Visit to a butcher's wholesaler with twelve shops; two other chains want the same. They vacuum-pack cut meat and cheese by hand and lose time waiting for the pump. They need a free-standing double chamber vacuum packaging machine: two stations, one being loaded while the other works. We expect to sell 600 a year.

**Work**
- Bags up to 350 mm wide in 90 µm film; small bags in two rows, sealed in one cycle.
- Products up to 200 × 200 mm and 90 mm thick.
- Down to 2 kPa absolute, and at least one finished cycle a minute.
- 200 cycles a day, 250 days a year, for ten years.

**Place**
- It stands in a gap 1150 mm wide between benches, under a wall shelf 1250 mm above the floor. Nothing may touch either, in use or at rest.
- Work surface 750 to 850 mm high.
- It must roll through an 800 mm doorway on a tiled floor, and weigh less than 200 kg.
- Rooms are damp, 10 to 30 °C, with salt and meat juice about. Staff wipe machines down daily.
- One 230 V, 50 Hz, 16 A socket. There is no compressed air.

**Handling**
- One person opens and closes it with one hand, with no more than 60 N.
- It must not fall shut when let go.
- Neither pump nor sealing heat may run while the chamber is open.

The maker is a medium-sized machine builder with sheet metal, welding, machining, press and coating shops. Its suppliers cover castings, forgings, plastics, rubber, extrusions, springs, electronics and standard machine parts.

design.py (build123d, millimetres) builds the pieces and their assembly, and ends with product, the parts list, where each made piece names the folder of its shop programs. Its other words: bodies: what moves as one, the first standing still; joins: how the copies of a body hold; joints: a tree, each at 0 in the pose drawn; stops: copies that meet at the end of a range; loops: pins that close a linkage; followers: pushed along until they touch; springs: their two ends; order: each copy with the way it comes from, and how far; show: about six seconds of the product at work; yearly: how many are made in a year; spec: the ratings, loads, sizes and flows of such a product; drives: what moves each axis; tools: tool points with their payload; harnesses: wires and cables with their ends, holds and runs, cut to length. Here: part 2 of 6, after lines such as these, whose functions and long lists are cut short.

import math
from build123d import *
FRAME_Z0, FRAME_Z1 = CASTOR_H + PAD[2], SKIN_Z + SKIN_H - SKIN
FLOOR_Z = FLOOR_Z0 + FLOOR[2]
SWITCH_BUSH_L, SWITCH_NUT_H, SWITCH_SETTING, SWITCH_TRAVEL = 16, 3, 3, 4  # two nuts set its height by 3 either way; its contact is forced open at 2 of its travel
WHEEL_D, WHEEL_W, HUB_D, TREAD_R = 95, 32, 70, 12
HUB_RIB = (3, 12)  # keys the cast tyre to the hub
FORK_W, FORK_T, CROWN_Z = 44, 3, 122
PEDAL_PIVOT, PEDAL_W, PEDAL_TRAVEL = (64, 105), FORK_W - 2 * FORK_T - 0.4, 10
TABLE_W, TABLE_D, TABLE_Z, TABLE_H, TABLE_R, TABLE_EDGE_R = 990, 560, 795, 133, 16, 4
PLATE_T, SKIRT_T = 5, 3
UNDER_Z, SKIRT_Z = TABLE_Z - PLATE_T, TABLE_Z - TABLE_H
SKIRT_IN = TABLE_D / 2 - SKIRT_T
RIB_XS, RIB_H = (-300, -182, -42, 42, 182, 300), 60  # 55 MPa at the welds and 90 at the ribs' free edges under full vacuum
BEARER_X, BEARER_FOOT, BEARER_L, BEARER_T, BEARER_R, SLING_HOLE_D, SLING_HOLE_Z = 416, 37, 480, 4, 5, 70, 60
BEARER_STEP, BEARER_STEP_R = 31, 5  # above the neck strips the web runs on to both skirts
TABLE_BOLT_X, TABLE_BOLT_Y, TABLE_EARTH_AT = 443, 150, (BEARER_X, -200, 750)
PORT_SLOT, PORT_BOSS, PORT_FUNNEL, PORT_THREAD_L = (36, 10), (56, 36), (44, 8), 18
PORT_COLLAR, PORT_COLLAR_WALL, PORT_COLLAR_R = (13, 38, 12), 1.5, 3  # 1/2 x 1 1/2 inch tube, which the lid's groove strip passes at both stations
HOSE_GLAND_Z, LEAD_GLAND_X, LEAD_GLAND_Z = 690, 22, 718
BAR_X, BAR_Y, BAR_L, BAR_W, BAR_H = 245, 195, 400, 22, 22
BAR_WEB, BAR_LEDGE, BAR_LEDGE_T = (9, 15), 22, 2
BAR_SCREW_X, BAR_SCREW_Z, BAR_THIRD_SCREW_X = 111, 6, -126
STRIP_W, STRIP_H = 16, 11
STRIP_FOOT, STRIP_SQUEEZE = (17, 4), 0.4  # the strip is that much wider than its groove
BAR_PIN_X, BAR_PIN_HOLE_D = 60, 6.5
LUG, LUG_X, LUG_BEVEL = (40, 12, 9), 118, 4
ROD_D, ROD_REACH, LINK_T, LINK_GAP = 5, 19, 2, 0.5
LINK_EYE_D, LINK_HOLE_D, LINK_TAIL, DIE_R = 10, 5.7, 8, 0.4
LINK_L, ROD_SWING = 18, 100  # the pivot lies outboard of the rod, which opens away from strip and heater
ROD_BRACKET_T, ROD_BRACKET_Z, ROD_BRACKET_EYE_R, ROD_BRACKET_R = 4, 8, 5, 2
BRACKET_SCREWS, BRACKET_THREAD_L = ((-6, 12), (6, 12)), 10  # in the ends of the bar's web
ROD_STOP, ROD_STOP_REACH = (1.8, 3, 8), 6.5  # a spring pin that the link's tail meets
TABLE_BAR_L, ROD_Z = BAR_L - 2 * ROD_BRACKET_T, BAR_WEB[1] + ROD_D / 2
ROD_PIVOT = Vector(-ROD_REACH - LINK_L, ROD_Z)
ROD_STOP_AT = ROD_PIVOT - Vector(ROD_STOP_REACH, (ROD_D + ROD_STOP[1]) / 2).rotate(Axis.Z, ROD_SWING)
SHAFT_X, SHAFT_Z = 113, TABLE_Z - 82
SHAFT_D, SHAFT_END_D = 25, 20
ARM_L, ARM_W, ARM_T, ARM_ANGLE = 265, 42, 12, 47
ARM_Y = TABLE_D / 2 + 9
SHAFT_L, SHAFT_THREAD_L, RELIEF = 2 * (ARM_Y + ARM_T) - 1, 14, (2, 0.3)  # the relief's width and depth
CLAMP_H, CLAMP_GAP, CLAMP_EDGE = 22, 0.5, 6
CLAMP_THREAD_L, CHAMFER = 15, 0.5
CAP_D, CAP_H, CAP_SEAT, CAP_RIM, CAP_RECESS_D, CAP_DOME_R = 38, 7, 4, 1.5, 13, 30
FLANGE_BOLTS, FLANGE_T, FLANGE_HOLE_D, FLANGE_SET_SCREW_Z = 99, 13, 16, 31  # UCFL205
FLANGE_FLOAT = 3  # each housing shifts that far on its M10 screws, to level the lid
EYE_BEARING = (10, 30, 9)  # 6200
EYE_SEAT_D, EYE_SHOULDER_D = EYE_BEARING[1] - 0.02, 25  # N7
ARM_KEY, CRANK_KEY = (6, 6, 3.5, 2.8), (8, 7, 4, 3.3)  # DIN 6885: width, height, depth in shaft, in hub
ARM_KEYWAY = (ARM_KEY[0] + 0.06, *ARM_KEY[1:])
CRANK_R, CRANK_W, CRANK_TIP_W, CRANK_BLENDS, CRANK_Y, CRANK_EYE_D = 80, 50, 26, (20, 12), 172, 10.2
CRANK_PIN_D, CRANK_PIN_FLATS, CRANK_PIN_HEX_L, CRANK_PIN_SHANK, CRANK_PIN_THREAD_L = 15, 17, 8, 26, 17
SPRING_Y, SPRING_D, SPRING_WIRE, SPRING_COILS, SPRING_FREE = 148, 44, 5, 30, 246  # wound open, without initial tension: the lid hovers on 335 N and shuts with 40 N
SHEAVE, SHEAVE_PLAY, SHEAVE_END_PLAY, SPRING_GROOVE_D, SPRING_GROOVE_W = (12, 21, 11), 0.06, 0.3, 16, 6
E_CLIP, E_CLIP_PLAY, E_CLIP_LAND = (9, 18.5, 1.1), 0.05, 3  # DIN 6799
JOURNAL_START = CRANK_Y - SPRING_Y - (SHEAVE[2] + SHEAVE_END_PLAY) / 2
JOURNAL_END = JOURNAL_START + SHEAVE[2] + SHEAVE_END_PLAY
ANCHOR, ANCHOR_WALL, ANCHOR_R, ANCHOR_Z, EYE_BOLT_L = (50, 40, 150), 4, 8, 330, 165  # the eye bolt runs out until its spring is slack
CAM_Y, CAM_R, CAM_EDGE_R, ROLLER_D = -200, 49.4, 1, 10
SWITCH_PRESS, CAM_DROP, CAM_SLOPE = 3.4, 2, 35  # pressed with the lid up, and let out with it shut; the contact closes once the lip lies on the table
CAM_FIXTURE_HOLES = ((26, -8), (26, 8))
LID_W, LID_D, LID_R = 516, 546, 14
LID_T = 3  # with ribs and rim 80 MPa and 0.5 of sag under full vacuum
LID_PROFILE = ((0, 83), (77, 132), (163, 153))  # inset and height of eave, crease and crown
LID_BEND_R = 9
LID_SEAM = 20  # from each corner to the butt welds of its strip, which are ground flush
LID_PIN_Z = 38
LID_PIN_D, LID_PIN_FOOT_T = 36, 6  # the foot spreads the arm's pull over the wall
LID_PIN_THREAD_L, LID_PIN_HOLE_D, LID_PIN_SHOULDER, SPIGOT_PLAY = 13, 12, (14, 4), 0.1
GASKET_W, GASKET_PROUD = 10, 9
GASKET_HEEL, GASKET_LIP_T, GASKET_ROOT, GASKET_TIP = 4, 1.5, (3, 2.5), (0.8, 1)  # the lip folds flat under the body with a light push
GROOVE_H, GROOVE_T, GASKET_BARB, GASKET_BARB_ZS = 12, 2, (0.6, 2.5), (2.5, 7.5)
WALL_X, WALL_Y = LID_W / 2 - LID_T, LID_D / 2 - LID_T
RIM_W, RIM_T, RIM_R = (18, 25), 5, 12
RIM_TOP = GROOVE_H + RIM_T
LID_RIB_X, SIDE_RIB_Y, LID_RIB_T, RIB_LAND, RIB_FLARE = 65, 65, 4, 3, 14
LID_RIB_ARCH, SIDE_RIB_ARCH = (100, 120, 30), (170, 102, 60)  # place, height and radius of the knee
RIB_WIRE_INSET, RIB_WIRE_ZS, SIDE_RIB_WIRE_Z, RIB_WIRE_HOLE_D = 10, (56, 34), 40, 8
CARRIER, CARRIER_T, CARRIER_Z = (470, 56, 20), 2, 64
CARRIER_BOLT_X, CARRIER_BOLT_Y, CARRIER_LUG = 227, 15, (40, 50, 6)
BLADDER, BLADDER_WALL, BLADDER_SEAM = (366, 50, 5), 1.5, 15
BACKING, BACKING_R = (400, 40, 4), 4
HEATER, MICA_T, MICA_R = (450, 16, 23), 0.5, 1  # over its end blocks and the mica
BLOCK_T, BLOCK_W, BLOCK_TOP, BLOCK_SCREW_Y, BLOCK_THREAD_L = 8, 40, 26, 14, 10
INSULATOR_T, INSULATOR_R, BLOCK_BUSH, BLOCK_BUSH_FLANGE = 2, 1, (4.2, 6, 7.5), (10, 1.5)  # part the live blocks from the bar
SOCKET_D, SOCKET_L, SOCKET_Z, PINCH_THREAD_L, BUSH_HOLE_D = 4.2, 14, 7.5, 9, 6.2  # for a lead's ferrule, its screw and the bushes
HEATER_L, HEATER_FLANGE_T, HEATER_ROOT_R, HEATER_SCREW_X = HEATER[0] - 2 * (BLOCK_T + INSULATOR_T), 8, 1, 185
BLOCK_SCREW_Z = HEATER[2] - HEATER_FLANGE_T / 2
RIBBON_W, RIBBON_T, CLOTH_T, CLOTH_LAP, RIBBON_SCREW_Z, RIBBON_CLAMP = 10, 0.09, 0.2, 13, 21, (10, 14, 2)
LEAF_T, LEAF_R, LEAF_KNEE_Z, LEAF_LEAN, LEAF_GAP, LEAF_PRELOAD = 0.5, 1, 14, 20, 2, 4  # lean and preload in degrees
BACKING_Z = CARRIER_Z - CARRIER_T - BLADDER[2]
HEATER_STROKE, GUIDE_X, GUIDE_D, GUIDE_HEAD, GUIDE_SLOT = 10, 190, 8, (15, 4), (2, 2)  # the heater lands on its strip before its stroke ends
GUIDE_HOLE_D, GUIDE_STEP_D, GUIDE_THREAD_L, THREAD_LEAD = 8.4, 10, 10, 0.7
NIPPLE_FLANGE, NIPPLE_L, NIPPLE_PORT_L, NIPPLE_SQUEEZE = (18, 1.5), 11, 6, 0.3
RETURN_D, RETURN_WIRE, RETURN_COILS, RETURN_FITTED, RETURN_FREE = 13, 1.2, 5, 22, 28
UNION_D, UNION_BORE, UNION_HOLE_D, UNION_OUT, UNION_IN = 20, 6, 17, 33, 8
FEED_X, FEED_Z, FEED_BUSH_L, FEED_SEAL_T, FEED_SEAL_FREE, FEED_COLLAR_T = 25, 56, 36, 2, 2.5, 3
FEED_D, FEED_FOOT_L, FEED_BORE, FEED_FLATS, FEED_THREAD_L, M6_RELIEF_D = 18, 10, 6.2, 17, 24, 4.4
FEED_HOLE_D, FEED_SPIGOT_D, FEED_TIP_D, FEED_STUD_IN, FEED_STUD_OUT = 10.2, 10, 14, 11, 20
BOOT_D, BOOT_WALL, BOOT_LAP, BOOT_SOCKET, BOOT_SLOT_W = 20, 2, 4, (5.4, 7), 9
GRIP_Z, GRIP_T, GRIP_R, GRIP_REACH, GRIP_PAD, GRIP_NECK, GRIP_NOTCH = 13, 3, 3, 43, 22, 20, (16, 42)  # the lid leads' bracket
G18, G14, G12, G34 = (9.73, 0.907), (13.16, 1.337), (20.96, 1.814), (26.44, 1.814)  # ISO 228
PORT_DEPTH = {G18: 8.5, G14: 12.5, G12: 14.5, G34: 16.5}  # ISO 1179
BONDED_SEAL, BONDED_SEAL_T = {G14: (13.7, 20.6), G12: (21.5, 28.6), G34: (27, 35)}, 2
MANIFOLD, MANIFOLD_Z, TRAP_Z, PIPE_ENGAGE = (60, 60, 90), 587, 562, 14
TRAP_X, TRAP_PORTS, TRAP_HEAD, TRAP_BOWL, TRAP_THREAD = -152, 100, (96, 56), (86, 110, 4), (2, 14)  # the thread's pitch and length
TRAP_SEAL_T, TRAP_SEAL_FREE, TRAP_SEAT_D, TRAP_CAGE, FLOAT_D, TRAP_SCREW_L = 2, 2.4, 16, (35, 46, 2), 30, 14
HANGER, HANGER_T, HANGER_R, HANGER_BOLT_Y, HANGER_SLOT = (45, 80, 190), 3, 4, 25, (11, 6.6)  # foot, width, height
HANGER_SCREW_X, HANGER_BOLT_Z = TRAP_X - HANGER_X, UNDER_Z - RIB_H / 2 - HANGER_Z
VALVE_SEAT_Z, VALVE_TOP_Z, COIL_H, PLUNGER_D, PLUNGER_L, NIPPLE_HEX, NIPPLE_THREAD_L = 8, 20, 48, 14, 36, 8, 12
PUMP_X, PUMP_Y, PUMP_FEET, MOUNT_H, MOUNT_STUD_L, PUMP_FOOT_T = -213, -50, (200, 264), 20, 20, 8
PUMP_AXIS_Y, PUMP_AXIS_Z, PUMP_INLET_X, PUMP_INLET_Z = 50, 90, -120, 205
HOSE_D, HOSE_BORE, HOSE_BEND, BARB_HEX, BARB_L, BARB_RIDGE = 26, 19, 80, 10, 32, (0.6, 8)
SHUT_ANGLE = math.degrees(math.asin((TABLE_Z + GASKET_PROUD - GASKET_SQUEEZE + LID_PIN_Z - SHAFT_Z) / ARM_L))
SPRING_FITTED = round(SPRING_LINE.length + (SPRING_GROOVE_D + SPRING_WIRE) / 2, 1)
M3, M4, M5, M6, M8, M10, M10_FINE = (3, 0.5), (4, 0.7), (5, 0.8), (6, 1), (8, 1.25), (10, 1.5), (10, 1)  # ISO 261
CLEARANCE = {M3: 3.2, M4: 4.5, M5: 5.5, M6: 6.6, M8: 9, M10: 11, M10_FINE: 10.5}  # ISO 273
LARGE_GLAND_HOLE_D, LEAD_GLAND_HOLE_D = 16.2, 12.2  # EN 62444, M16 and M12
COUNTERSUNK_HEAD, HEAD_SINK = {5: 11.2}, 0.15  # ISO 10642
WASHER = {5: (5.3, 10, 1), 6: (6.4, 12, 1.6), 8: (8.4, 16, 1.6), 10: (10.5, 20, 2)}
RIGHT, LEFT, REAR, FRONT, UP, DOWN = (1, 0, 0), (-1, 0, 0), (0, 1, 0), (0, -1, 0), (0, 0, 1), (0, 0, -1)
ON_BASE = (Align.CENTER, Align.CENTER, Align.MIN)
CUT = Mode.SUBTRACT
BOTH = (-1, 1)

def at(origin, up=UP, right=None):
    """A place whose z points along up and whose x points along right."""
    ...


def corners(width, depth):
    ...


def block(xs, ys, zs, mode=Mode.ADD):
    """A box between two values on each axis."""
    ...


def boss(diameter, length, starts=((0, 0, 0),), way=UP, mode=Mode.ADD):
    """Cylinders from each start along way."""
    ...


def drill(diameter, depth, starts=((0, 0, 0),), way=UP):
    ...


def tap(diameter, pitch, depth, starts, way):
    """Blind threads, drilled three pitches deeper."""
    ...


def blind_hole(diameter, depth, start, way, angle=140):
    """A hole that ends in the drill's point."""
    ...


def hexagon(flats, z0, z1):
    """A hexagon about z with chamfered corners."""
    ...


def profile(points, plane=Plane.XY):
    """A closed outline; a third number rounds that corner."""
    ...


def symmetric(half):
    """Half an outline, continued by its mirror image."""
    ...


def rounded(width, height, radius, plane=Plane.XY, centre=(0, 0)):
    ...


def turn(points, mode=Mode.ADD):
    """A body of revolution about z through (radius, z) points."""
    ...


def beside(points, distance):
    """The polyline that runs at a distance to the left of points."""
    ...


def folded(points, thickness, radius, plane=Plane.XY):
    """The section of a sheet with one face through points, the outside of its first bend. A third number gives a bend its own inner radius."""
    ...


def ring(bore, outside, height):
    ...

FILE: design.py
def make_tyre():
    with BuildPart() as part:
        turn([(HUB_D / 2, -WHEEL_W / 2), (WHEEL_D / 2, -WHEEL_W / 2, TREAD_R), (WHEEL_D / 2, WHEEL_W / 2, TREAD_R), (HUB_D / 2, WHEEL_W / 2)])
        Cylinder(HUB_D / 2 + HUB_RIB[0], HUB_RIB[1], mode=CUT)
    return part.part


def make_brake_pedal():
    with BuildPart() as part:
        lever = [(-6, 5, 3), (-6, -5, 3), (-1, -14), (6, -19.3), (7.5, -17.3), (3, -13), (5, -5), (24, -6), (33, -2), (32, 0), (24, -3), (14, 0), (6, 5)]
        extrude(profile(lever, Plane.XZ), PEDAL_W / 2, both=True)
        for side in BOTH:  # the tip is narrowed for the pad
            block((26, 35), (side * (PEDAL_W / 2 - 2), side * PEDAL_W), (-10, 10), CUT)
        drill(5.1, FORK_W, [(0, -FORK_W / 2, 0)], REAR)
    return part.part


def make_pedal_pad():
    with BuildPart() as part:
        extrude(profile([(14, 0), (24, -3), (27, -2), (28, -6), (34, -3.5), (39, 2.5, 1.5), (35, 6, 1.5), (30, 2.5, 3), (17, 7, 2)], Plane.XZ), PEDAL_W / 2, both=True)
        add(make_brake_pedal(), mode=CUT)
    return part.part


# ================================================================ table
def make_table_plate():
    with BuildPart() as part:
        extrude(rounded(TABLE_W, TABLE_D, TABLE_R), PLATE_T)
        fillet(part.edges().group_by(Axis.Z)[-1], TABLE_EDGE_R)
        with BuildSketch():  # suction slot, inside the gasket at both stations
            SlotOverall(*PORT_SLOT, rotation=90)
        extrude(amount=PLATE_T, mode=CUT)
    return part.part


def make_front_skirt():
    x, y, z = TABLE_W / 2, -TABLE_D / 2, SHAFT_Z - SKIRT_Z
    with BuildPart() as part:
        extrude(folded([(-x, 0), (-x, y), (x, y), (x, 0)], SKIRT_T, TABLE_R - SKIRT_T), TABLE_H - PLATE_T)
        drill(SHAFT_D + 2 * FLANGE_FLOAT, SKIRT_T, [(s * SHAFT_X, y, z) for s in BOTH], REAR)
        drill(CLEARANCE[M10], SKIRT_T, [(s * SHAFT_X + b * FLANGE_BOLTS / 2, y, z) for s in BOTH for b in BOTH], REAR)  # UCFL205
    return part.part


def make_rear_skirt():
    with BuildPart() as part:
        add(make_front_skirt())
        drill(LARGE_GLAND_HOLE_D, SKIRT_T, [(0, -TABLE_D / 2, HOSE_GLAND_Z - SKIRT_Z)], REAR)
        drill(LEAD_GLAND_HOLE_D, SKIRT_T, [(s * LEAD_GLAND_X, -TABLE_D / 2, LEAD_GLAND_Z - SKIRT_Z) for s in BOTH], REAR)
    return part.part


def make_table_rib():
    with BuildPart() as part:
        Box(2 * SKIRT_IN, RIB_H, PLATE_T)
        with GridLocations(2 * HANGER_BOLT_Y, 0, 2, 1):
            Hole(HANGER_SLOT[1] / 2)
    return part.part


def make_table_bearer():
    with BuildPart() as part:
        extrude(folded([(0, UNDER_Z - FRAME_Z1), (0, 0), (BEARER_FOOT, 0)], BEARER_T, BEARER_R, Plane.XZ), SKIRT_IN, both=True)
        for side in BOTH:
            notch = [(side * BEARER_L / 2, 0), (side * BEARER_L / 2, BEARER_STEP, BEARER_STEP_R), (side * SKIRT_IN, BEARER_STEP), (side * SKIRT_IN, 0)]
            extrude(profile(notch, Plane.YZ), BEARER_FOOT, mode=CUT)
        drill(CLEARANCE[M8], BEARER_T, [(TABLE_BOLT_X - BEARER_X, s * TABLE_BOLT_Y) for s in BOTH])
        drill(SLING_HOLE_D, BEARER_T, [(0, s * TABLE_BOLT_Y, SLING_HOLE_Z) for s in BOTH], RIGHT)
    return part.part


def make_port_boss():  # a funnel from the slot to G3/4
    (diameter, height), (funnel, depth), thread = PORT_BOSS, PORT_FUNNEL, G34[0] / 2
    with BuildPart() as part:
        turn([(funnel / 2, 0), (diameter / 2, 0), (diameter / 2, 1 - height), (diameter / 2 - 1, -height), (thread + CHAMFER, -height), (thread, CHAMFER - height),
              (thread, PORT_THREAD_L - height), (funnel / 2, -depth)])
    return part.part


def make_port_collar():  # keeps brine and wash water out of the suction slot
    width, length, height = PORT_COLLAR
    with BuildPart() as part:
        extrude(rounded(width, length, PORT_COLLAR_R), height)
        offset(amount=-PORT_COLLAR_WALL, openings=part.faces().filter_by(Plane.XY))
    return part.part


def make_bar_lug():  # its welds lie in two bevels, flush with the flanks that the table bar straddles
    with BuildPart() as part:
        Box(*LUG, align=ON_BASE)
        chamfer(part.edges().filter_by(Axis.X).group_by(Axis.Z)[0], LUG_BEVEL)
    return part.part


def table_bar_section():
    half, slot, lug, groove, foot = BAR_W / 2, LUG[1] / 2 + 1, LUG[1] / 2, STRIP_W / 2, STRIP_FOOT[0] / 2
    low, high = BAR_WEB
    lip = [(groove, BAR_H, DIE_R), (groove, high + STRIP_FOOT[1]), (foot, high + STRIP_FOOT[1]), (foot, high)]
    return profile([(-half, 0, DIE_R), (-slot, 0, DIE_R), (-slot, low, DIE_R), (lug, low), (lug, 0, DIE_R), (half, 0, DIE_R), (half, BAR_H, 1), *symmetric(lip),
                    (-half, BAR_H, 1), (-half, high, DIE_R), (-BAR_LEDGE, high, 0.8), (-BAR_LEDGE, high - BAR_LEDGE_T, 0.8), (-half, high - BAR_LEDGE_T, DIE_R)], Plane.YZ)


def make_table_bar():
    with BuildPart() as part:
        extrude(table_bar_section(), TABLE_BAR_L / 2, both=True)
        drill(M4[0], BAR_W / 2, [(s * BAR_SCREW_X, -BAR_W / 2, BAR_SCREW_Z) for s in BOTH], REAR)
        drill(BAR_PIN_HOLE_D, BAR_H, [(BAR_PIN_X, 0)])
        for side in BOTH:
            tap(*M3, BRACKET_THREAD_L, [(side * TABLE_BAR_L / 2, y, z) for y, z in BRACKET_SCREWS], (-side, 0, 0))
    return part.part


def make_three_screw_table_bar():
    with BuildPart() as part:
        add(make_table_bar())
        drill(M4[0], BAR_W / 2, [(BAR_THIRD_SCREW_X, -BAR_W / 2, BAR_SCREW_Z)], REAR)
    return part.part


def make_pressure_strip():
    foot, body = (STRIP_FOOT[0] + STRIP_SQUEEZE) / 2, (STRIP_W + STRIP_SQUEEZE) / 2
    half = [(foot, 0), (foot, STRIP_FOOT[1]), (body, STRIP_FOOT[1]), (body, STRIP_H, 1)]
    with BuildPart() as part:
        extrude(profile(symmetric(half), Plane.YZ), BAR_L / 2, both=True)
    return part.part


def make_bag_rod():
    with BuildPart() as part:
        Cylinder(ROD_D / 2, TABLE_BAR_L - 2 * (LINK_GAP + LINK_T))
    return part.part


def make_rod_link():
    with BuildPart() as part:
        with BuildSketch():
            Circle(LINK_EYE_D / 2)
            SlotCenterPoint(((LINK_L - LINK_TAIL) / 2, 0), (LINK_L, 0), ROD_D)
            Circle(LINK_HOLE_D / 2, mode=CUT)
        extrude(amount=LINK_T)
    return part.part


def make_rod_bracket():  # closes an end of a table bar, and carries the bag rod's pivot and stop
    inner, outer, low, high = BAR_W / 2, ROD_PIVOT.X - ROD_BRACKET_EYE_R, ROD_BRACKET_Z, BAR_WEB[1]
    eye, top = ROD_PIVOT.X + ROD_BRACKET_EYE_R, ROD_Z + ROD_BRACKET_EYE_R
    outline = [(inner, low, ROD_BRACKET_R), (inner, high, ROD_BRACKET_R), (eye, high, ROD_BRACKET_R), (eye, top, 2 * ROD_BRACKET_R), (outer, top, 2 * ROD_BRACKET_R),
               (outer, low, 2 * ROD_BRACKET_R)]
    with BuildPart() as part:
        extrude(profile(outline), ROD_BRACKET_T)
        drill(CLEARANCE[M3], ROD_BRACKET_T, BRACKET_SCREWS)
        drill(M4[0], ROD_BRACKET_T, [ROD_PIVOT])
        drill(ROD_STOP[1], ROD_BRACKET_T, [ROD_STOP_AT])
    return part.part


# ================================================================ linkage
def make_shaft():
    end, body, seat = SHAFT_L / 2, SHAFT_D / 2, SHAFT_END_D / 2
    width, depth = RELIEF
    half = [(body, ARM_Y - CHAMFER), (body - CHAMFER, ARM_Y), (seat - depth, ARM_Y), (seat - depth, ARM_Y + width), (seat, ARM_Y + width),
            (seat, end - CHAMFER), (seat - CHAMFER, end), (0, end)]
    with BuildPart() as part:
        turn(half + [(r, -z) for r, z in half[::-1]])
        for side in BOTH:
            tap(*M6, SHAFT_THREAD_L, [(0, 0, side * end)], (0, 0, -side))
        with BuildSketch(Plane.YZ.offset(seat - ARM_KEY[2])):  # DIN 6885
            with Locations((0, -end), (0, end)):
                SlotCenterToCenter(2 * (end - ARM_Y), ARM_KEY[0], rotation=90)
        extrude(amount=SHAFT_D, mode=CUT)
        with BuildSketch(Plane.YZ.offset(CRANK_KEY[2] - body)):
            with Locations((0, -CRANK_Y - ARM_T / 2)):
                SlotCenterToCenter(ARM_T, CRANK_KEY[0], rotation=90)
        extrude(amount=-SHAFT_D, mode=CUT)
    return part.part


def make_arm_key():
    with BuildPart() as part:
        block((0, ARM_KEY[1]), (-ARM_KEY[0] / 2, ARM_KEY[0] / 2), (0, ARM_T))
    return part.part


def make_crank_key():
    with BuildPart() as part:
        with BuildSketch(Plane.YZ):
            SlotCenterToCenter(ARM_T, CRANK_KEY[0], rotation=90)
        extrude(amount=CRANK_KEY[1])
    return part.part


def clamp_holes(width, x):
    return [(x, s * (width / 2 - CLAMP_EDGE), ARM_T / 2) for s in BOTH]


def split_hub(width, bore, key=None):
    """Half bore, keyway and the two M6 threads of a lever that is clamped on a shaft."""
    drill(bore, ARM_T)
    if key:
        block((0, bore / 2 + key[3]), (-key[0] / 2, key[0] / 2), (0, ARM_T), CUT)
    tap(*M6, CLAMP_THREAD_L, clamp_holes(width, CLAMP_GAP), RIGHT)


def make_arm():
    with BuildPart() as part:
        extrude(profile([(CLAMP_GAP, -ARM_W / 2), (ARM_L + ARM_W / 2, -ARM_W / 2, 1), (ARM_L + ARM_W / 2, ARM_W / 2, 1), (CLAMP_GAP, ARM_W / 2)]), ARM_T)
        split_hub(ARM_W, SHAFT_END_D, ARM_KEYWAY)
        with Locations((ARM_L, 0, ARM_T)):  # seat of the 6200
            CounterSinkHole(EYE_SEAT_D / 2, EYE_SEAT_D / 2 + CHAMFER, EYE_BEARING[2], 90)
        drill(EYE_SHOULDER_D, ARM_T, [(ARM_L, 0)])
    return part.part


def clamp(width, bore):
    with BuildPart() as part:
        extrude(profile([(-CLAMP_GAP, -width / 2), (-CLAMP_H, -width / 2, 1), (-CLAMP_H, width / 2, 1), (-CLAMP_GAP, width / 2)]), ARM_T)
        drill(bore, ARM_T)
        drill(CLEARANCE[M6], CLAMP_H, clamp_holes(width, 0), LEFT)
    return part.part


def make_arm_clamp():
    return clamp(ARM_W, SHAFT_END_D)


def make_crank_clamp():
    return clamp(CRANK_W, SHAFT_D)


def make_shaft_cap():
    recess, hole = CAP_RECESS_D / 2, CLEARANCE[M6] / 2
    with BuildPart() as part:
        with BuildSketch(Plane.XZ):
            with BuildLine():
                edge = Polyline((recess + 0.5, CAP_H), (recess, CAP_H), (recess, CAP_SEAT), (hole, CAP_SEAT), (hole, 0), (CAP_D / 2, 0), (CAP_D / 2, CAP_RIM))
                RadiusArc(edge @ 0, edge @ 1, CAP_DOME_R)
            make_face()
        revolve(axis=Axis.Z)
    return part.part


def make_crank():
    half, tip, (hip, nose) = CRANK_W / 2, CRANK_TIP_W / 2, CRANK_BLENDS
    with BuildPart() as part:
        extrude(profile([(CLAMP_GAP, -half), (CLAMP_H, -half, hip), (CRANK_R + tip, -tip, nose), (CRANK_R + tip, tip, nose), (CLAMP_H, half, hip), (CLAMP_GAP, half)]), ARM_T)
        split_hub(CRANK_W, SHAFT_D, CRANK_KEY)
        drill(CRANK_EYE_D, ARM_T, [(CRANK_R, 0)])
    return part.part


def make_crank_pin():
    shank, neck, journal, root = M10[0] / 2, CRANK_PIN_D / 2, (SHEAVE[0] - SHEAVE_PLAY) / 2, E_CLIP[0] / 2
    land = JOURNAL_END + E_CLIP[2] + E_CLIP_PLAY
    tip = land + E_CLIP_LAND
    with BuildPart() as part:
        turn([(0, -CRANK_PIN_SHANK), (shank - 1, -CRANK_PIN_SHANK), (shank, 1 - CRANK_PIN_SHANK), (shank, 0), (neck, 0), (neck, JOURNAL_START), (journal, JOURNAL_START),
              (journal, JOURNAL_END), (root, JOURNAL_END), (root, land), (journal, land), (journal, tip - CHAMFER), (journal - CHAMFER, tip), (0, tip)])
        hexagon(CRANK_PIN_FLATS, 0, CRANK_PIN_HEX_L)
    return part.part


def make_spring_sheave():  # lies still in the spring's hook, while the greased pin turns in it
    bore, rim, side = (size / 2 for size in SHEAVE)
    half = [(bore, side), (rim, side), (rim, SPRING_GROOVE_W / 2), (SPRING_GROOVE_D / 2, SPRING_GROOVE_W / 2)]
    with BuildPart() as part:
        turn(half + [(r, -z) for r, z in half[::-1]])
    return part.part


def make_balance_spring():
    radius, coils_start = (SPRING_D - SPRING_WIRE) / 2, SPRING_D - 3 * SPRING_WIRE
    with BuildPart() as part:
        with Locations((0, 0, coils_start)):
            add(ring(SPRING_D - 2 * SPRING_WIRE, SPRING_D, SPRING_FITTED - 2 * coils_start))
        for z, way in ((radius, REAR), (SPRING_FITTED - radius, FRONT)):
            with BuildSketch(Plane.XY.offset(z)):
                with Locations((radius, 0)):
                    Circle(SPRING_WIRE / 2)
            revolve(axis=Axis((0, 0, z), way), revolution_arc=250)
        block((-SPRING_D, SPRING_D), (-SPRING_D, SPRING_D), (0, SPRING_FITTED), Mode.INTERSECT)  # the length counts to the middle of the wire
    return part.part


def make_spring_anchor():  # box section, with room inside for the eye bolt's shank
    width, length, height = ANCHOR
    with BuildPart() as part:
        extrude(rounded(width, height, ANCHOR_R, Plane.XZ, (0, height / 2)), length / 2, both=True)
        offset(amount=-ANCHOR_WALL, openings=part.faces().filter_by(Plane.XZ))
        drill(CLEARANCE[M10], height)
    return part.part


def make_eye_bolt():
    """The origin is where the middle of the spring's wire lies in the eye."""
    eye = -(6 - SPRING_WIRE / 2) + 0.2
    with BuildPart() as part:
        with Locations(at((0, 0, eye), RIGHT)):
            Torus(10, 4)
        boss(10, EYE_BOLT_L - 10, [(0, 0, eye - 10)], DOWN)
    return part.part


def make_switch_cam():  # holds the plunger down while the lid is up, and lets it rise on a steep flank at each station
    flank = (CAM_R + ROLLER_D / 2 - CAM_DROP) * math.cos(math.radians(CAM_SLOPE)) - ROLLER_D / 2
    with BuildPart() as part:
        with BuildSketch() as track:
            Circle(CAM_R)
            with Locations(*(Rot(0, 0, s * (90 - SHUT_ANGLE + CAM_SLOPE)) * Pos(flank, 0) for s in BOTH)):
                Rectangle(CAM_R, 2 * CAM_R, align=(Align.MIN, Align.CENTER), mode=CUT)
            split(bisect_by=Plane.YZ.offset(CLAMP_GAP))
            fillet([v for v in track.vertices() if 1 < v.X < CAM_R - 1], CAM_EDGE_R)
        extrude(amount=ARM_T)
        split_hub(CRANK_W, SHAFT_D)
        drill(CLEARANCE[M6], ARM_T, CAM_FIXTURE_HOLES)
    return part.part


def make_flange_housing():  # UCFL205
    ear = FLANGE_BOLTS / 2
    slope = math.asin((34 - 15.5) / ear)
    flank = [(x + r * math.sin(slope), r * math.cos(slope)) for x, r in ((0, 34), (ear, 15.5))]
    with BuildPart() as part:
        for side in BOTH:
            extrude(profile([(side * x, y) for x, y in flank] + [(side * x, -y) for x, y in flank[::-1]]), FLANGE_T)
        boss(31, FLANGE_T, [(-ear, 0), (ear, 0)])
        turn([(0, 0), (34, 0), (34, FLANGE_T), (31, 27), (0, 27)])
        drill(FLANGE_HOLE_D, FLANGE_T, [(-ear, 0), (ear, 0)])
        turn([(0, 0), (24, 0), (24, 8), (17, 8), (17, 12), (20, 12), (20, 20), (17, 20), (17, 24), (24, 24), (24, 27), (0, 27)], CUT)
    return part.part


def make_flange_insert():
    with BuildPart() as part:
        turn([(SHAFT_D / 2, 1.7), (16.95, 1.7), (16.95, 12.05), (19.95, 12.05), (19.95, 19.95), (16.95, 19.95), (16.95, 35.7), (SHAFT_D / 2, 35.7)])
        for way in (LEFT, FRONT):
            drill(6, 17, [(0, 0, FLANGE_SET_SCREW_Z)], way)
    return part.part


def make_eye_bearing_outer():
    _, outside, width = EYE_BEARING
    with BuildPart() as part:
        add(ring(24.4, outside, width))
        with Locations((0, 0, width / 2 - 0.5)):
            add(ring(18.6, 22.6, 1))  # cage
        with Locations((0, 0, width / 2)):
            with PolarLocations(10.6, 9):
                Sphere(2.38)
    return part.part


def make_eye_bearing_inner():
    with BuildPart() as part:
        add(ring(EYE_BEARING[0], 16.4, EYE_BEARING[2]))
        chamfer(part.edges().filter_by(GeomType.CIRCLE).group_by(SortBy.RADIUS)[0], 0.6)
    return part.part


def make_lid_switch():
    with BuildPart() as part:
        extrude(rounded(49, 17.5, 2, centre=(12, 0)), -24)
        boss(12, SWITCH_BUSH_L)  # M12 x 1
        boss(7, 3, [(x, 0, -24) for x in (-5, 12, 29)], DOWN)
        drill(8, 25, [(0, 0, SWITCH_BUSH_L)], DOWN)
    return part.part


def make_lid_switch_roller():
    with BuildPart() as part:
        boss(7.9, 30, way=DOWN)
        boss(ROLLER_D, 4, [(0, -2, 0)], REAR)
    return part.part


# ================================================================ lid
LID_ARCHES = ((LID_D, LID_W, RIGHT), (LID_W, LID_D, REAR))  # span, width, and the way of the bends


def lid_section(wall, below=0):
    """Inset and height of rim, eave, crease and crown, that far under the lid's outside."""
    return beside([(0, -below), *LID_PROFILE], -wall)


def lid_form(wall, below=0):
    section = lid_section(wall, below)
    with BuildPart() as part:
        loft([rounded(LID_W - 2 * inset, LID_D - 2 * inset, LID_R - wall, Plane.XY.offset(z)) for inset, z in section], ruled=True)
        for _, z in section[1:]:
            fillet(part.edges().filter_by_position(Axis.Z, z - 0.01, z + 0.01), LID_BEND_R - wall)
    return part.part


def lid_flats(below=0):
    """Inset, height and slope at both ends of each flat of the lid's outside, from the rim up to the edge of the crown."""
    points = [Vector(point) for point in ((0, -below), *LID_PROFILE)]
    ways = [(b - a).normalized() for a, b in zip(points, points[1:])] + [Vector(RIGHT)]
    ends = [(points[0], ways[0])]
    for point, before, after in zip(points[1:], ways, ways[1:]):
        setback = LID_BEND_R * math.tan(math.radians(before.get_angle(after) / 2))
        ends += [(point - before * setback, before), (point + after * setback, after)]
    return [(point.X, point.Y, way.get_angle(Vector(RIGHT))) for point, way in ends]


def lid_seams(span):
    """Half the width of a folded side at each of those places; across a bend it stays the same."""
    return [span / 2 - LID_SEAM - inset for inset in (0, *(inset for inset, _ in LID_PROFILE for _ in BOTH))]


def lid_arch(span, width, across):
    """The room that two opposite sides and the crown take, with flanks square to the sheet."""
    sections = []
    for side in BOTH:
        out = Vector(UP).cross(Vector(across)) * side
        for (inset, z, slope), half in list(zip(lid_flats(1), lid_seams(width)))[::-side]:
            onward = (out * math.cos(math.radians(slope)) - Vector(UP) * math.sin(math.radians(slope))) * side
            sections.append(profile(symmetric([(half, 2 * LID_T), (half, -LID_T)]), Plane(out * (span / 2 - inset) + (0, 0, z), across, onward)))
    with BuildPart() as part:
        loft(sections, ruled=True)
    return part.part


def make_lid_shell():  # the crown and four sides, folded from one blank
    with BuildPart() as part:
        for span, width, across in LID_ARCHES:
            section = symmetric([(span / 2 - inset, z) for inset, z in lid_section(0)])
            with BuildPart():
                extrude(folded(section, LID_T, LID_BEND_R - LID_T, Plane.YZ if across == RIGHT else Plane.XZ), width / 2, both=True)
                add(lid_arch(span, width, across), mode=Mode.INTERSECT)
        drill(LID_PIN_HOLE_D, LID_D, [(s * SHAFT_X, LID_D / 2, LID_PIN_Z) for s in BOTH], FRONT)
        drill(UNION_HOLE_D, LID_T, [(0, LID_D / 2, LID_PIN_Z)], FRONT)
        drill(FEED_HOLE_D, LID_T, [(s * FEED_X, LID_D / 2, FEED_Z) for s in BOTH], FRONT)
    return part.part


def make_lid_corner():  # a round corner and hip between two sides of the shell; on the roof its plumb edges leave a V that the weld fills
    insets = [inset + LID_T * math.sin(math.radians(slope)) for inset, _, slope in lid_flats()]
    side = [(LID_W / 2 - inset, half) for inset, half in zip(insets, lid_seams(LID_D))][2:-1]
    rear = [(half, LID_D / 2 - inset) for inset, half in zip(insets, lid_seams(LID_W))][2:-1]
    plan = [(LID_W, LID_D), (LID_W, side[0][1]), *side, (rear[-1][0], side[-1][1]), *rear[::-1], (rear[0][0], LID_D)]
    with BuildPart() as part:
        add(lid_form(0))
        add(lid_form(LID_T, 1), mode=CUT)
        extrude(profile(plan), LID_W, both=True, mode=Mode.INTERSECT)
    return part.part


def lid_rib(span, rim, haunch):
    """Half a rib's outline across that span of the lid: down from its haunch to the rim bar, then up the wall and along the roof."""
    wall, (_, *roof) = span / 2 - LID_T, lid_section(LID_T)
    toe = wall - rim + RIB_LAND
    return [(toe - RIB_FLARE, CARRIER_Z, haunch), (toe, RIM_TOP), (wall, RIM_TOP), *((span / 2 - inset, z, LID_BEND_R) for inset, z in roof)]


def make_lid_rib():  # an arch from front to rear that also backs the heater carriers
    half = [LID_RIB_ARCH, (BAR_Y - CARRIER[1] / 2 - 5, CARRIER_Z, 5), *lid_rib(LID_D, RIM_W[1], 8)]
    with BuildPart() as part:
        extrude(profile(symmetric(half)), LID_RIB_T / 2, both=True)
        with Locations(*((WALL_Y - RIB_WIRE_INSET, z) for z in RIB_WIRE_ZS)):
            Hole(RIB_WIRE_HOLE_D / 2)
    return part.part


def make_lid_side_rib():
    outline, end = lid_rib(LID_W, RIM_W[0], 30), LID_RIB_X + LID_RIB_T / 2
    with BuildPart() as part:
        extrude(profile([*outline, (end, outline[-1][1]), (end, LID_RIB_ARCH[1] + RIB_LAND), SIDE_RIB_ARCH]), LID_RIB_T / 2, both=True)
        with Locations((WALL_X - RIB_WIRE_INSET, SIDE_RIB_WIRE_Z)):
            Hole(RIB_WIRE_HOLE_D / 2)
    return part.part


def make_rim_bar():
    with BuildPart() as part:
        with BuildSketch():
            RectangleRounded(2 * WALL_X, 2 * WALL_Y, LID_R - LID_T)
            RectangleRounded(2 * (WALL_X - RIM_W[0]), 2 * (WALL_Y - RIM_W[1]), RIM_R, mode=CUT)
            Rectangle(LID_W, LID_D, align=Align.MIN, mode=Mode.INTERSECT)
        extrude(amount=RIM_T / 2, both=True)
    return part.part


def make_lid_pin():
    face = ARM_Y + ARM_T - LID_D / 2
    seat, shoulder, end = EYE_BEARING[0] / 2, face - EYE_BEARING[2], face - 0.2  # 6200, h6
    collar, spigot, inner = LID_PIN_D / 2, (LID_PIN_HOLE_D - SPIGOT_PLAY) / 2, -LID_T - 2
    neck, root = LID_PIN_SHOULDER[0] / 2, shoulder - LID_PIN_SHOULDER[1]
    with BuildPart() as part:
        turn([(0, inner), (spigot - CHAMFER, inner), (spigot, inner + CHAMFER), (spigot, 0), (collar, 0), (collar, LID_PIN_FOOT_T), (neck, root), (neck, shoulder),
              (seat, shoulder), (seat, end - CHAMFER), (seat - CHAMFER, end), (0, end)])
        tap(*M6, LID_PIN_THREAD_L, [(0, 0, end)], DOWN)
    return part.part


def make_groove_strip():  # half of the inner wall of the gasket's groove
    x, y = WALL_X - GASKET_W, WALL_Y - GASKET_W
    with BuildPart() as part:
        extrude(folded([(-x, 0), (-x, -y), (x, -y), (x, 0)], GROOVE_T, GROOVE_T), GROOVE_H)
    return part.part

def make_lid_gasket():
    barbs = [point for z in GASKET_BARB_ZS for point in ((0, z), (GASKET_BARB[0], z), (0, z + GASKET_BARB[1]))]  # hold and seal it in its groove
    under, (crook, heel) = GASKET_LIP_T - GASKET_HEEL, (GASKET_W - width for width in GASKET_ROOT)
    lip = [(0, under), (crook, under), (0, GASKET_TIP[1] - GASKET_PROUD), (GASKET_TIP[0], -GASKET_PROUD), (heel, -GASKET_HEEL), (GASKET_W, -GASKET_HEEL)]
    section = [(0, GROOVE_H), *((-x, z) for x, z in barbs[::-1]), *lip, *((GASKET_W + x, z) for x, z in barbs), (GASKET_W, GROOVE_H)]
    with BuildPart() as part:
        path = rounded(2 * WALL_X, 2 * WALL_Y, LID_R - LID_T).wire()
        sweep(profile([(WALL_X - inset, z) for inset, z in section], Plane.XZ), path)
    return part.part


def make_carrier_lug():
    length, width, thickness = CARRIER_LUG
    with BuildPart() as part:
        extrude(profile([(0, -width / 2), (0, width / 2), (-length, width / 2, 3), (-length, -width / 2, 3)]), thickness)
        drill(M5[0], thickness, [(CARRIER_BOLT_X - WALL_X, s * CARRIER_BOLT_Y) for s in BOTH])
    return part.part


def make_heater_carrier():
    length, width, height = CARRIER
    with BuildPart() as part:
        extrude(folded([(-width / 2, -height), (-width / 2, 0), (width / 2, 0), (width / 2, -height)], CARRIER_T, CARRIER_T, Plane.YZ), length / 2, both=True)
        drill(CLEARANCE[M5], CARRIER_T, corners(2 * CARRIER_BOLT_X, 2 * CARRIER_BOLT_Y), DOWN)
        drill(GUIDE_HOLE_D, CARRIER_T, [(s * GUIDE_X, 0) for s in BOTH], DOWN)
        drill(CLEARANCE[M10_FINE], CARRIER_T, way=DOWN)
    return part.part


def make_bladder():  # a seamless lay-flat hose with its ends vulcanised shut
    length, width, height = BLADDER
    room = length / 2 - BLADDER_SEAM
    with BuildPart() as part:
        for across, thickness, reach, mode in ((width + 1, 2 * BLADDER_WALL, length / 2, Mode.ADD), (width, height, room + BLADDER_WALL, Mode.ADD),
                                               (width - 2 * BLADDER_WALL, height - 2 * BLADDER_WALL, room, CUT)):
            with BuildSketch(Plane.YZ):
                with Locations((0, -height / 2)):
                    SlotOverall(across, thickness)
            extrude(amount=reach, both=True, mode=mode)
        drill(M10_FINE[0], BLADDER_WALL, way=DOWN)
    return part.part


def make_bladder_nipple():  # M10 x 1 outside, M5 inside
    (flange, thickness), stem = NIPPLE_FLANGE, M10_FINE[0] / 2
    with BuildPart() as part:
        turn([(0, -thickness), (flange / 2 - CHAMFER, -thickness), (flange / 2, CHAMFER - thickness), (flange / 2, 0), (stem, 0),
              (stem, NIPPLE_L - THREAD_LEAD), (stem - THREAD_LEAD, NIPPLE_L), (0, NIPPLE_L)])
        Hole((M5[0] - M5[1]) / 2)
        drill(M5[0], NIPPLE_PORT_L, [(0, 0, NIPPLE_L)], DOWN)
    return part.part


def heater_screws():
    return [(s * HEATER_SCREW_X, s * BLOCK_SCREW_Y) for s in BOTH]


def make_backing_strip():
    with BuildPart() as part:
        extrude(rounded(*BACKING[:2], BACKING_R), -BACKING[2])
        drill(M5[0], BACKING[2], heater_screws(), DOWN)
        with Locations(*(at((s * GUIDE_X, 0, -BACKING[2]), DOWN) for s in BOTH)):
            CounterSinkHole(CLEARANCE[M5] / 2, COUNTERSUNK_HEAD[5] / 2 + HEAD_SINK, BACKING[2], 90)
    return part.part


def block_screws(side):
    return [(side * HEATER_L / 2, s * BLOCK_SCREW_Y, BLOCK_SCREW_Z) for s in BOTH]


def heater_bar_section():
    stem, flange, under = HEATER[1] / 2, BLOCK_W / 2, HEATER[2] - HEATER_FLANGE_T
    return profile(symmetric([(stem, MICA_T, DIE_R), (stem, under, HEATER_ROOT_R), (flange, under, DIE_R), (flange, HEATER[2], DIE_R)]), Plane.YZ)


def make_heater_bar():  # the ribbon's heat sink; it hangs on two screws, and comes out downward with its ribbon strung
    with BuildPart() as part:
        extrude(heater_bar_section(), HEATER_L / 2, both=True)
        for side in BOTH:
            tap(*M4, BLOCK_THREAD_L, block_screws(side), (-side, 0, 0))
        drill(CLEARANCE[M5], HEATER[2], heater_screws())
    return part.part


def make_end_insulator():
    height = HEATER[2] - MICA_T
    with BuildPart() as part:
        extrude(rounded(BLOCK_W, height, INSULATOR_R), -INSULATOR_T)
        drill(CLEARANCE[M4], INSULATOR_T, [(s * BLOCK_SCREW_Y, (height - HEATER_FLANGE_T) / 2) for s in BOTH], DOWN)
    return part.part


def make_block_bush():
    bore, outside, length = BLOCK_BUSH
    with BuildPart() as part:
        boss(*BLOCK_BUSH_FLANGE)
        boss(outside, length, way=DOWN)
        Hole(bore / 2)
    return part.part


def make_end_block():  # takes the ribbon's screw, and a lead from either side
    with BuildPart() as part:
        block((-BLOCK_T, 0), (-BLOCK_W / 2, BLOCK_W / 2), (MICA_T, BLOCK_TOP))
        drill(M5[0], BLOCK_T, [(0, 0, RIBBON_SCREW_Z)], LEFT)
        for side in BOTH:
            drill(BUSH_HOLE_D, BLOCK_T, [(0, side * BLOCK_SCREW_Y, BLOCK_SCREW_Z)], LEFT)
            drill(SOCKET_D, SOCKET_L, [(-BLOCK_T / 2, side * BLOCK_W / 2, SOCKET_Z)], (0, -side, 0))
            tap(*M4, PINCH_THREAD_L, [(-BLOCK_T / 2, side * BLOCK_SCREW_Y, MICA_T)], UP)
    return part.part


def make_mica_strip():  # insulates the ribbon, and lets it cool into the bar after each pulse
    with BuildPart() as part:
        extrude(rounded(*HEATER[:2], MICA_R), MICA_T)
    return part.part


def leaf_line():
    """Toe, heel, knee and top of the face that the ribbon runs over, from the lower edge of the bar's end."""
    heel = LEAF_T + LEAF_KNEE_Z * math.tan(math.radians(LEAF_LEAN))
    return [(LEAF_GAP, 0), (heel, 0), (LEAF_T, LEAF_KNEE_Z), (LEAF_T, RIBBON_SCREW_Z + RIBBON_CLAMP[0] / 2)]


def make_ribbon_spring():  # a leaf at each end pulls with 14 N, and takes up the 1 mm by which the hot ribbon grows
    with BuildPart() as part:
        extrude(folded(leaf_line(), LEAF_T, LEAF_R, Plane.XZ), RIBBON_CLAMP[1] / 2, both=True)
        drill(WASHER[5][0], LEAF_T, [(0, 0, RIBBON_SCREW_Z)], RIGHT)
    return part.part


def make_ribbon():
    _, heel, knee, top = ((HEATER[0] / 2 + x, z) for x, z in beside(leaf_line(), -RIBBON_T))
    with BuildPart() as part:
        extrude(folded([(0, -RIBBON_T), heel, (*knee, LEAF_R - RIBBON_T), top], RIBBON_T, LEAF_R + LEAF_T, Plane.XZ), RIBBON_W / 2, both=True)
        drill(WASHER[5][0], HEATER[0], [(0, 0, RIBBON_SCREW_Z)], RIGHT)
        mirror(about=Plane.YZ)
    return part.part


def make_ribbon_cloth():
    side, face = HEATER[1] / 2 + CLOTH_T, -RIBBON_T - CLOTH_T
    with BuildPart() as part:
        extrude(folded([(-side, CLOTH_LAP), (-side, face), (side, face), (side, CLOTH_LAP)], CLOTH_T, RIBBON_T, Plane.YZ), HEATER_L / 2, both=True)
    return part.part


def make_ribbon_clamp():
    with BuildPart() as part:
        extrude(rounded(RIBBON_CLAMP[1], RIBBON_CLAMP[0], 2), RIBBON_CLAMP[2])
        drill(WASHER[5][0], RIBBON_CLAMP[2])
    return part.part


def make_guide_bolt():  # its step ends the heater's stroke
    step = CARRIER_Z - BACKING_Z + HEATER_STROKE
    seat = CARRIER_Z - BACKING_Z + RETURN_FITTED
    head, top = GUIDE_HEAD[0] / 2, seat + GUIDE_HEAD[1]
    with BuildPart() as part:
        turn([(0, 0), (GUIDE_D / 2, 0), (GUIDE_D / 2, step), (GUIDE_STEP_D / 2, step), (GUIDE_STEP_D / 2, seat), (head, seat), (head, top - CHAMFER), (head - CHAMFER, top), (0, top)])
        block((-head, head), (-GUIDE_SLOT[0] / 2, GUIDE_SLOT[0] / 2), (top - GUIDE_SLOT[1], top), CUT)
        tap(*M5, GUIDE_THREAD_L, [(0, 0, 0)], UP)
    return part.part


def make_return_spring():
    return ring(RETURN_D - 2 * RETURN_WIRE, RETURN_D, RETURN_FITTED)


def make_lid_union():  # G1/8 at both ends
    inner, bore, body, spigot = -LID_T - UNION_IN, UNION_BORE / 2, UNION_D / 2, (UNION_HOLE_D - SPIGOT_PLAY) / 2
    with BuildPart() as part:
        turn([(bore, inner), (spigot - CHAMFER, inner), (spigot, inner + CHAMFER), (spigot, 0), (body, 0), (body, UNION_OUT - 1), (body - 1, UNION_OUT), (bore, UNION_OUT)])
        tap(*G18, PORT_DEPTH[G18], [(0, 0, inner)], UP)
        tap(*G18, PORT_DEPTH[G18], [(0, 0, UNION_OUT)], DOWN)
    return part.part


def make_feedthrough_bush():
    spigot, inner = FEED_SPIGOT_D / 2, 0.2 - LID_T
    with BuildPart() as part:
        turn([(0, inner), (spigot, inner), (spigot, 0), (FEED_D / 2, 0), (FEED_D / 2, FEED_FOOT_L), (FEED_TIP_D / 2, FEED_BUSH_L), (0, FEED_BUSH_L)])
        Hole(FEED_BORE / 2)
    return part.part


def make_feedthrough_seal():
    return ring(M6[0], FEED_D, FEED_SEAL_FREE)


def make_feedthrough_stud():  # from hexagon bar, M6 at both ends
    thread, outer, inner = M6[0] / 2, FEED_SEAL_T + LID_T + FEED_BUSH_L + FEED_STUD_OUT, -FEED_COLLAR_T - FEED_STUD_IN
    with BuildPart() as part:
        turn([(0, inner), (thread - THREAD_LEAD, inner), (thread, inner + THREAD_LEAD), (thread, outer - THREAD_LEAD), (thread - THREAD_LEAD, outer), (0, outer)])
        hexagon(FEED_FLATS, -FEED_COLLAR_T, 0)
        with Locations((0, 0, -FEED_COLLAR_T - RELIEF[0])):  # thread relief, DIN 76
            add(ring(M6_RELIEF_D, M6[0], RELIEF[0]), mode=CUT)
    return part.part


def make_terminal_boot():  # grips the stud's thread and covers its nuts, which carry up to 36 V
    socket, depth = BOOT_SOCKET
    room, top = FEED_STUD_OUT - depth, FEED_STUD_OUT + BOOT_WALL
    with BuildPart() as part:
        turn([(0, -BOOT_LAP), (BOOT_D / 2, -BOOT_LAP), (BOOT_D / 2, room + BOOT_WALL, BOOT_WALL), (socket / 2 + BOOT_WALL, top, BOOT_WALL), (0, top)])
        drill(BOOT_D - 2 * BOOT_WALL, room + BOOT_LAP, [(0, 0, -BOOT_LAP)])
        drill(socket, FEED_STUD_OUT)
        block((-BOOT_SLOT_W / 2, BOOT_SLOT_W / 2), (0, BOOT_D), (-BOOT_LAP, room), CUT)
    return part.part


def make_lead_bracket():  # reaches over the rear arms and carries a gland under each feedthrough
    (notch, floor), side = GRIP_NOTCH, FEED_X + GRIP_PAD / 2
    near, far = GRIP_REACH - GRIP_PAD / 2, GRIP_REACH + GRIP_PAD / 2
    pad = [(GRIP_NECK / 2, near), (side, near), (side, far), (notch / 2, far), (notch / 2, floor)]
    with BuildPart() as part:
        extrude(profile(symmetric([(GRIP_NECK / 2, 0), *((x, y, GRIP_R) for x, y in pad)])), GRIP_T)
        drill(LEAD_GLAND_HOLE_D, GRIP_T, [(s * FEED_X, GRIP_REACH) for s in BOTH])
    return part.part


def fitting_reach(tube):
    """Height of a push-in elbow's or tee's tube axis, and its mouth's distance from the thread's axis."""
    return tube + 8, tube + 12


def make_push_in(thread, tube, ways=(UP,)):
    """A push-in fitting: straight, elbow or tee. Its mouths have the tube's bore."""
    height, reach = fitting_reach(tube)
    with BuildPart() as part:
        boss(thread, 4 if thread < 6 else 7, way=DOWN)
        hexagon(max(round(thread) + 4, tube + 5), 0, 6)
        boss(tube + 4, height)
        if UP not in ways:
            with Locations((0, 0, height)):
                Box(tube + 5, tube + 5, tube + 5)
            fillet(part.edges().filter_by_position(Axis.Z, height - 1, 2 * height).filter_by(GeomType.LINE), 2)
        for way in ways:
            length = reach - height if way == UP else reach
            boss(tube + 4, length - 3, [(0, 0, height)], way)
            boss(tube + 2, length, [(0, 0, height)], way)
        for way in ways:
            drill(0.65 * tube, reach, [(0, 0, height)], way)
        drill(thread / 2, height + 9, [(0, 0, -7)])
    return part.part


# ================================================================ vacuum circuit
def make_pipe(length):  # screwed in with thread sealant
    return ring(21, G34[0], length)


def manifold_ports():
    """Thread, bore, depth, start and way in of each port. The lowest leads to the trap, so liquid falls past the others and none stays."""
    x, y, z = (size / 2 for size in MANIFOLD)
    low = TRAP_Z - MANIFOLD_Z
    return {"table": (G34, 18, z - low, (0, 0, z), DOWN), "pump": (G34, 16, x, (-x, 0, low), RIGHT),
            "vent valve": (G12, 14, x, (x, 0, 0), LEFT), "seal valve": (G14, 8, y, (0, y, 0), FRONT), "gauge": (G18, 6, y, (0, -y, 0), REAR)}


def make_manifold():
    with BuildPart() as part:
        Box(*MANIFOLD)
        for thread, bore, depth, start, way in manifold_ports().values():
            tap(*thread, PORT_DEPTH[thread], [start], way)
            blind_hole(bore, depth, start, way)
    return part.part


def make_bonded_seal(thread):
    return ring(*BONDED_SEAL[thread], BONDED_SEAL_T)


def make_hex_nipple(thread):
    with BuildPart() as part:
        hexagon(round(thread) + 6, 0, NIPPLE_HEX)
        boss(thread, NIPPLE_HEX + 2 * NIPPLE_THREAD_L, [(0, 0, -NIPPLE_THREAD_L)])
        Hole(round(0.6 * thread) / 2)
    return part.part


def trap_screws():
    return [(0, s * HANGER_BOLT_Y, TRAP_HEAD[1] / 2) for s in BOTH]


def make_trap_head():
    """Air comes in at +x, drops its liquid in the bowl, and leaves through the float's seat toward -x."""
    diameter, height = TRAP_HEAD
    skirt = TRAP_SEAL_T + TRAP_THREAD[1]
    with BuildPart() as part:
        turn([(0, -height / 2), (TRAP_BOWL[0] / 2, -height / 2), (TRAP_BOWL[0] / 2, -height / 2 - skirt), (diameter / 2, -height / 2 - skirt), (diameter / 2, height / 2, 6), (0, height / 2)])
        boss(40, TRAP_PORTS, [(-TRAP_PORTS / 2, 0, 0)], RIGHT)
        for side, x, drop in ((1, 26, 14), (-1, 0, TRAP_SEAT_D)):
            port, inward = [(side * TRAP_PORTS / 2, 0, 0)], (-side, 0, 0)
            drill(G34[0], PORT_DEPTH[G34], port, inward)  # G3/4
            drill(18, (TRAP_PORTS + drop) / 2 - x + 1, port, inward)
            drill(drop, height, [(x, 0, 0)], DOWN)
        drill(M6[0], TRAP_SCREW_L, trap_screws(), DOWN)
    return part.part


def make_trap_bowl():  # unscrews by hand through the oil hatch
    diameter, depth, wall = TRAP_BOWL
    with BuildPart() as part:
        turn([(0, -depth), (diameter / 2, -depth, 20), (diameter / 2, 0), (diameter / 2 - wall, 0), (diameter / 2 - wall, wall - depth, 20 - wall), (0, wall - depth)])
        with Locations((0, 0, -0.6 * depth)), PolarLocations(diameter / 2, 8):  # grip ribs
            Box(4, 4, 40)
    return part.part


def make_trap_seal():
    return ring(TRAP_BOWL[0] - 2 * TRAP_BOWL[2], TRAP_BOWL[0], TRAP_SEAL_FREE)


def make_trap_cage():
    diameter, depth, wall = TRAP_CAGE
    with BuildPart() as part:
        boss(diameter, depth, way=DOWN)
        drill(diameter - 2 * wall, depth - wall, way=DOWN)
        with Locations((0, 0, -depth / 2)), PolarLocations(diameter / 2, 4, 45):
            Box(diameter / 2, TRAP_SEAT_D, depth - 2 * wall, mode=CUT)
    return part.part


def make_trap_float():  # rises on a full bowl and shuts the way to the pump
    with BuildPart() as part:
        Sphere(FLOAT_D / 2)
    return part.part


def make_trap_hanger():  # carries the trap and keeps the manifold from turning on its pipe
    foot, width, height = HANGER
    with BuildPart() as part:
        extrude(folded([(0, height), (0, 0), (foot, 0)], HANGER_T, HANGER_R, Plane.XZ), width / 2, both=True)
        with BuildSketch():
            with Locations(*((HANGER_SCREW_X, s * HANGER_BOLT_Y) for s in BOTH)):
                SlotOverall(*HANGER_SLOT)
        extrude(amount=HANGER_T, mode=CUT)
        with BuildSketch(Plane.YZ):
            with Locations(*((s * HANGER_BOLT_Y, HANGER_BOLT_Z) for s in BOTH)):
                SlotOverall(*HANGER_SLOT, rotation=90)
        extrude(amount=HANGER_T, mode=CUT)
    return part.part


def make_hose_barb():
    with BuildPart() as part:
        hexagon(32, 0, BARB_HEX)
        boss(G34[0], PIPE_ENGAGE, way=DOWN)
        stem, tip = HOSE_BORE / 2, BARB_HEX + BARB_L
        turn([(0, 0), (stem, 0), (stem, tip - BARB_RIDGE[1]), (stem + BARB_RIDGE[0], tip - BARB_RIDGE[1]), (stem - BARB_RIDGE[0], tip), (0, tip)])
        Hole(7.5)
    return part.part


def make_suction_hose():
    rise = TRAP_Z - FLOOR_Z - MOUNT_H - PUMP_INLET_Z - BONDED_SEAL_T - BARB_HEX
    run = TRAP_X - TRAP_PORTS / 2 - BONDED_SEAL_T - BARB_HEX - PUMP_X - PUMP_INLET_X
    with BuildPart() as part:
        with BuildLine(Plane.XZ):
            FilletPolyline((0, 0), (0, rise), (run, rise), radius=HOSE_BEND)
        with BuildSketch():
            Circle(HOSE_D / 2)
            Circle(HOSE_BORE / 2, mode=CUT)
        sweep()
    return part.part
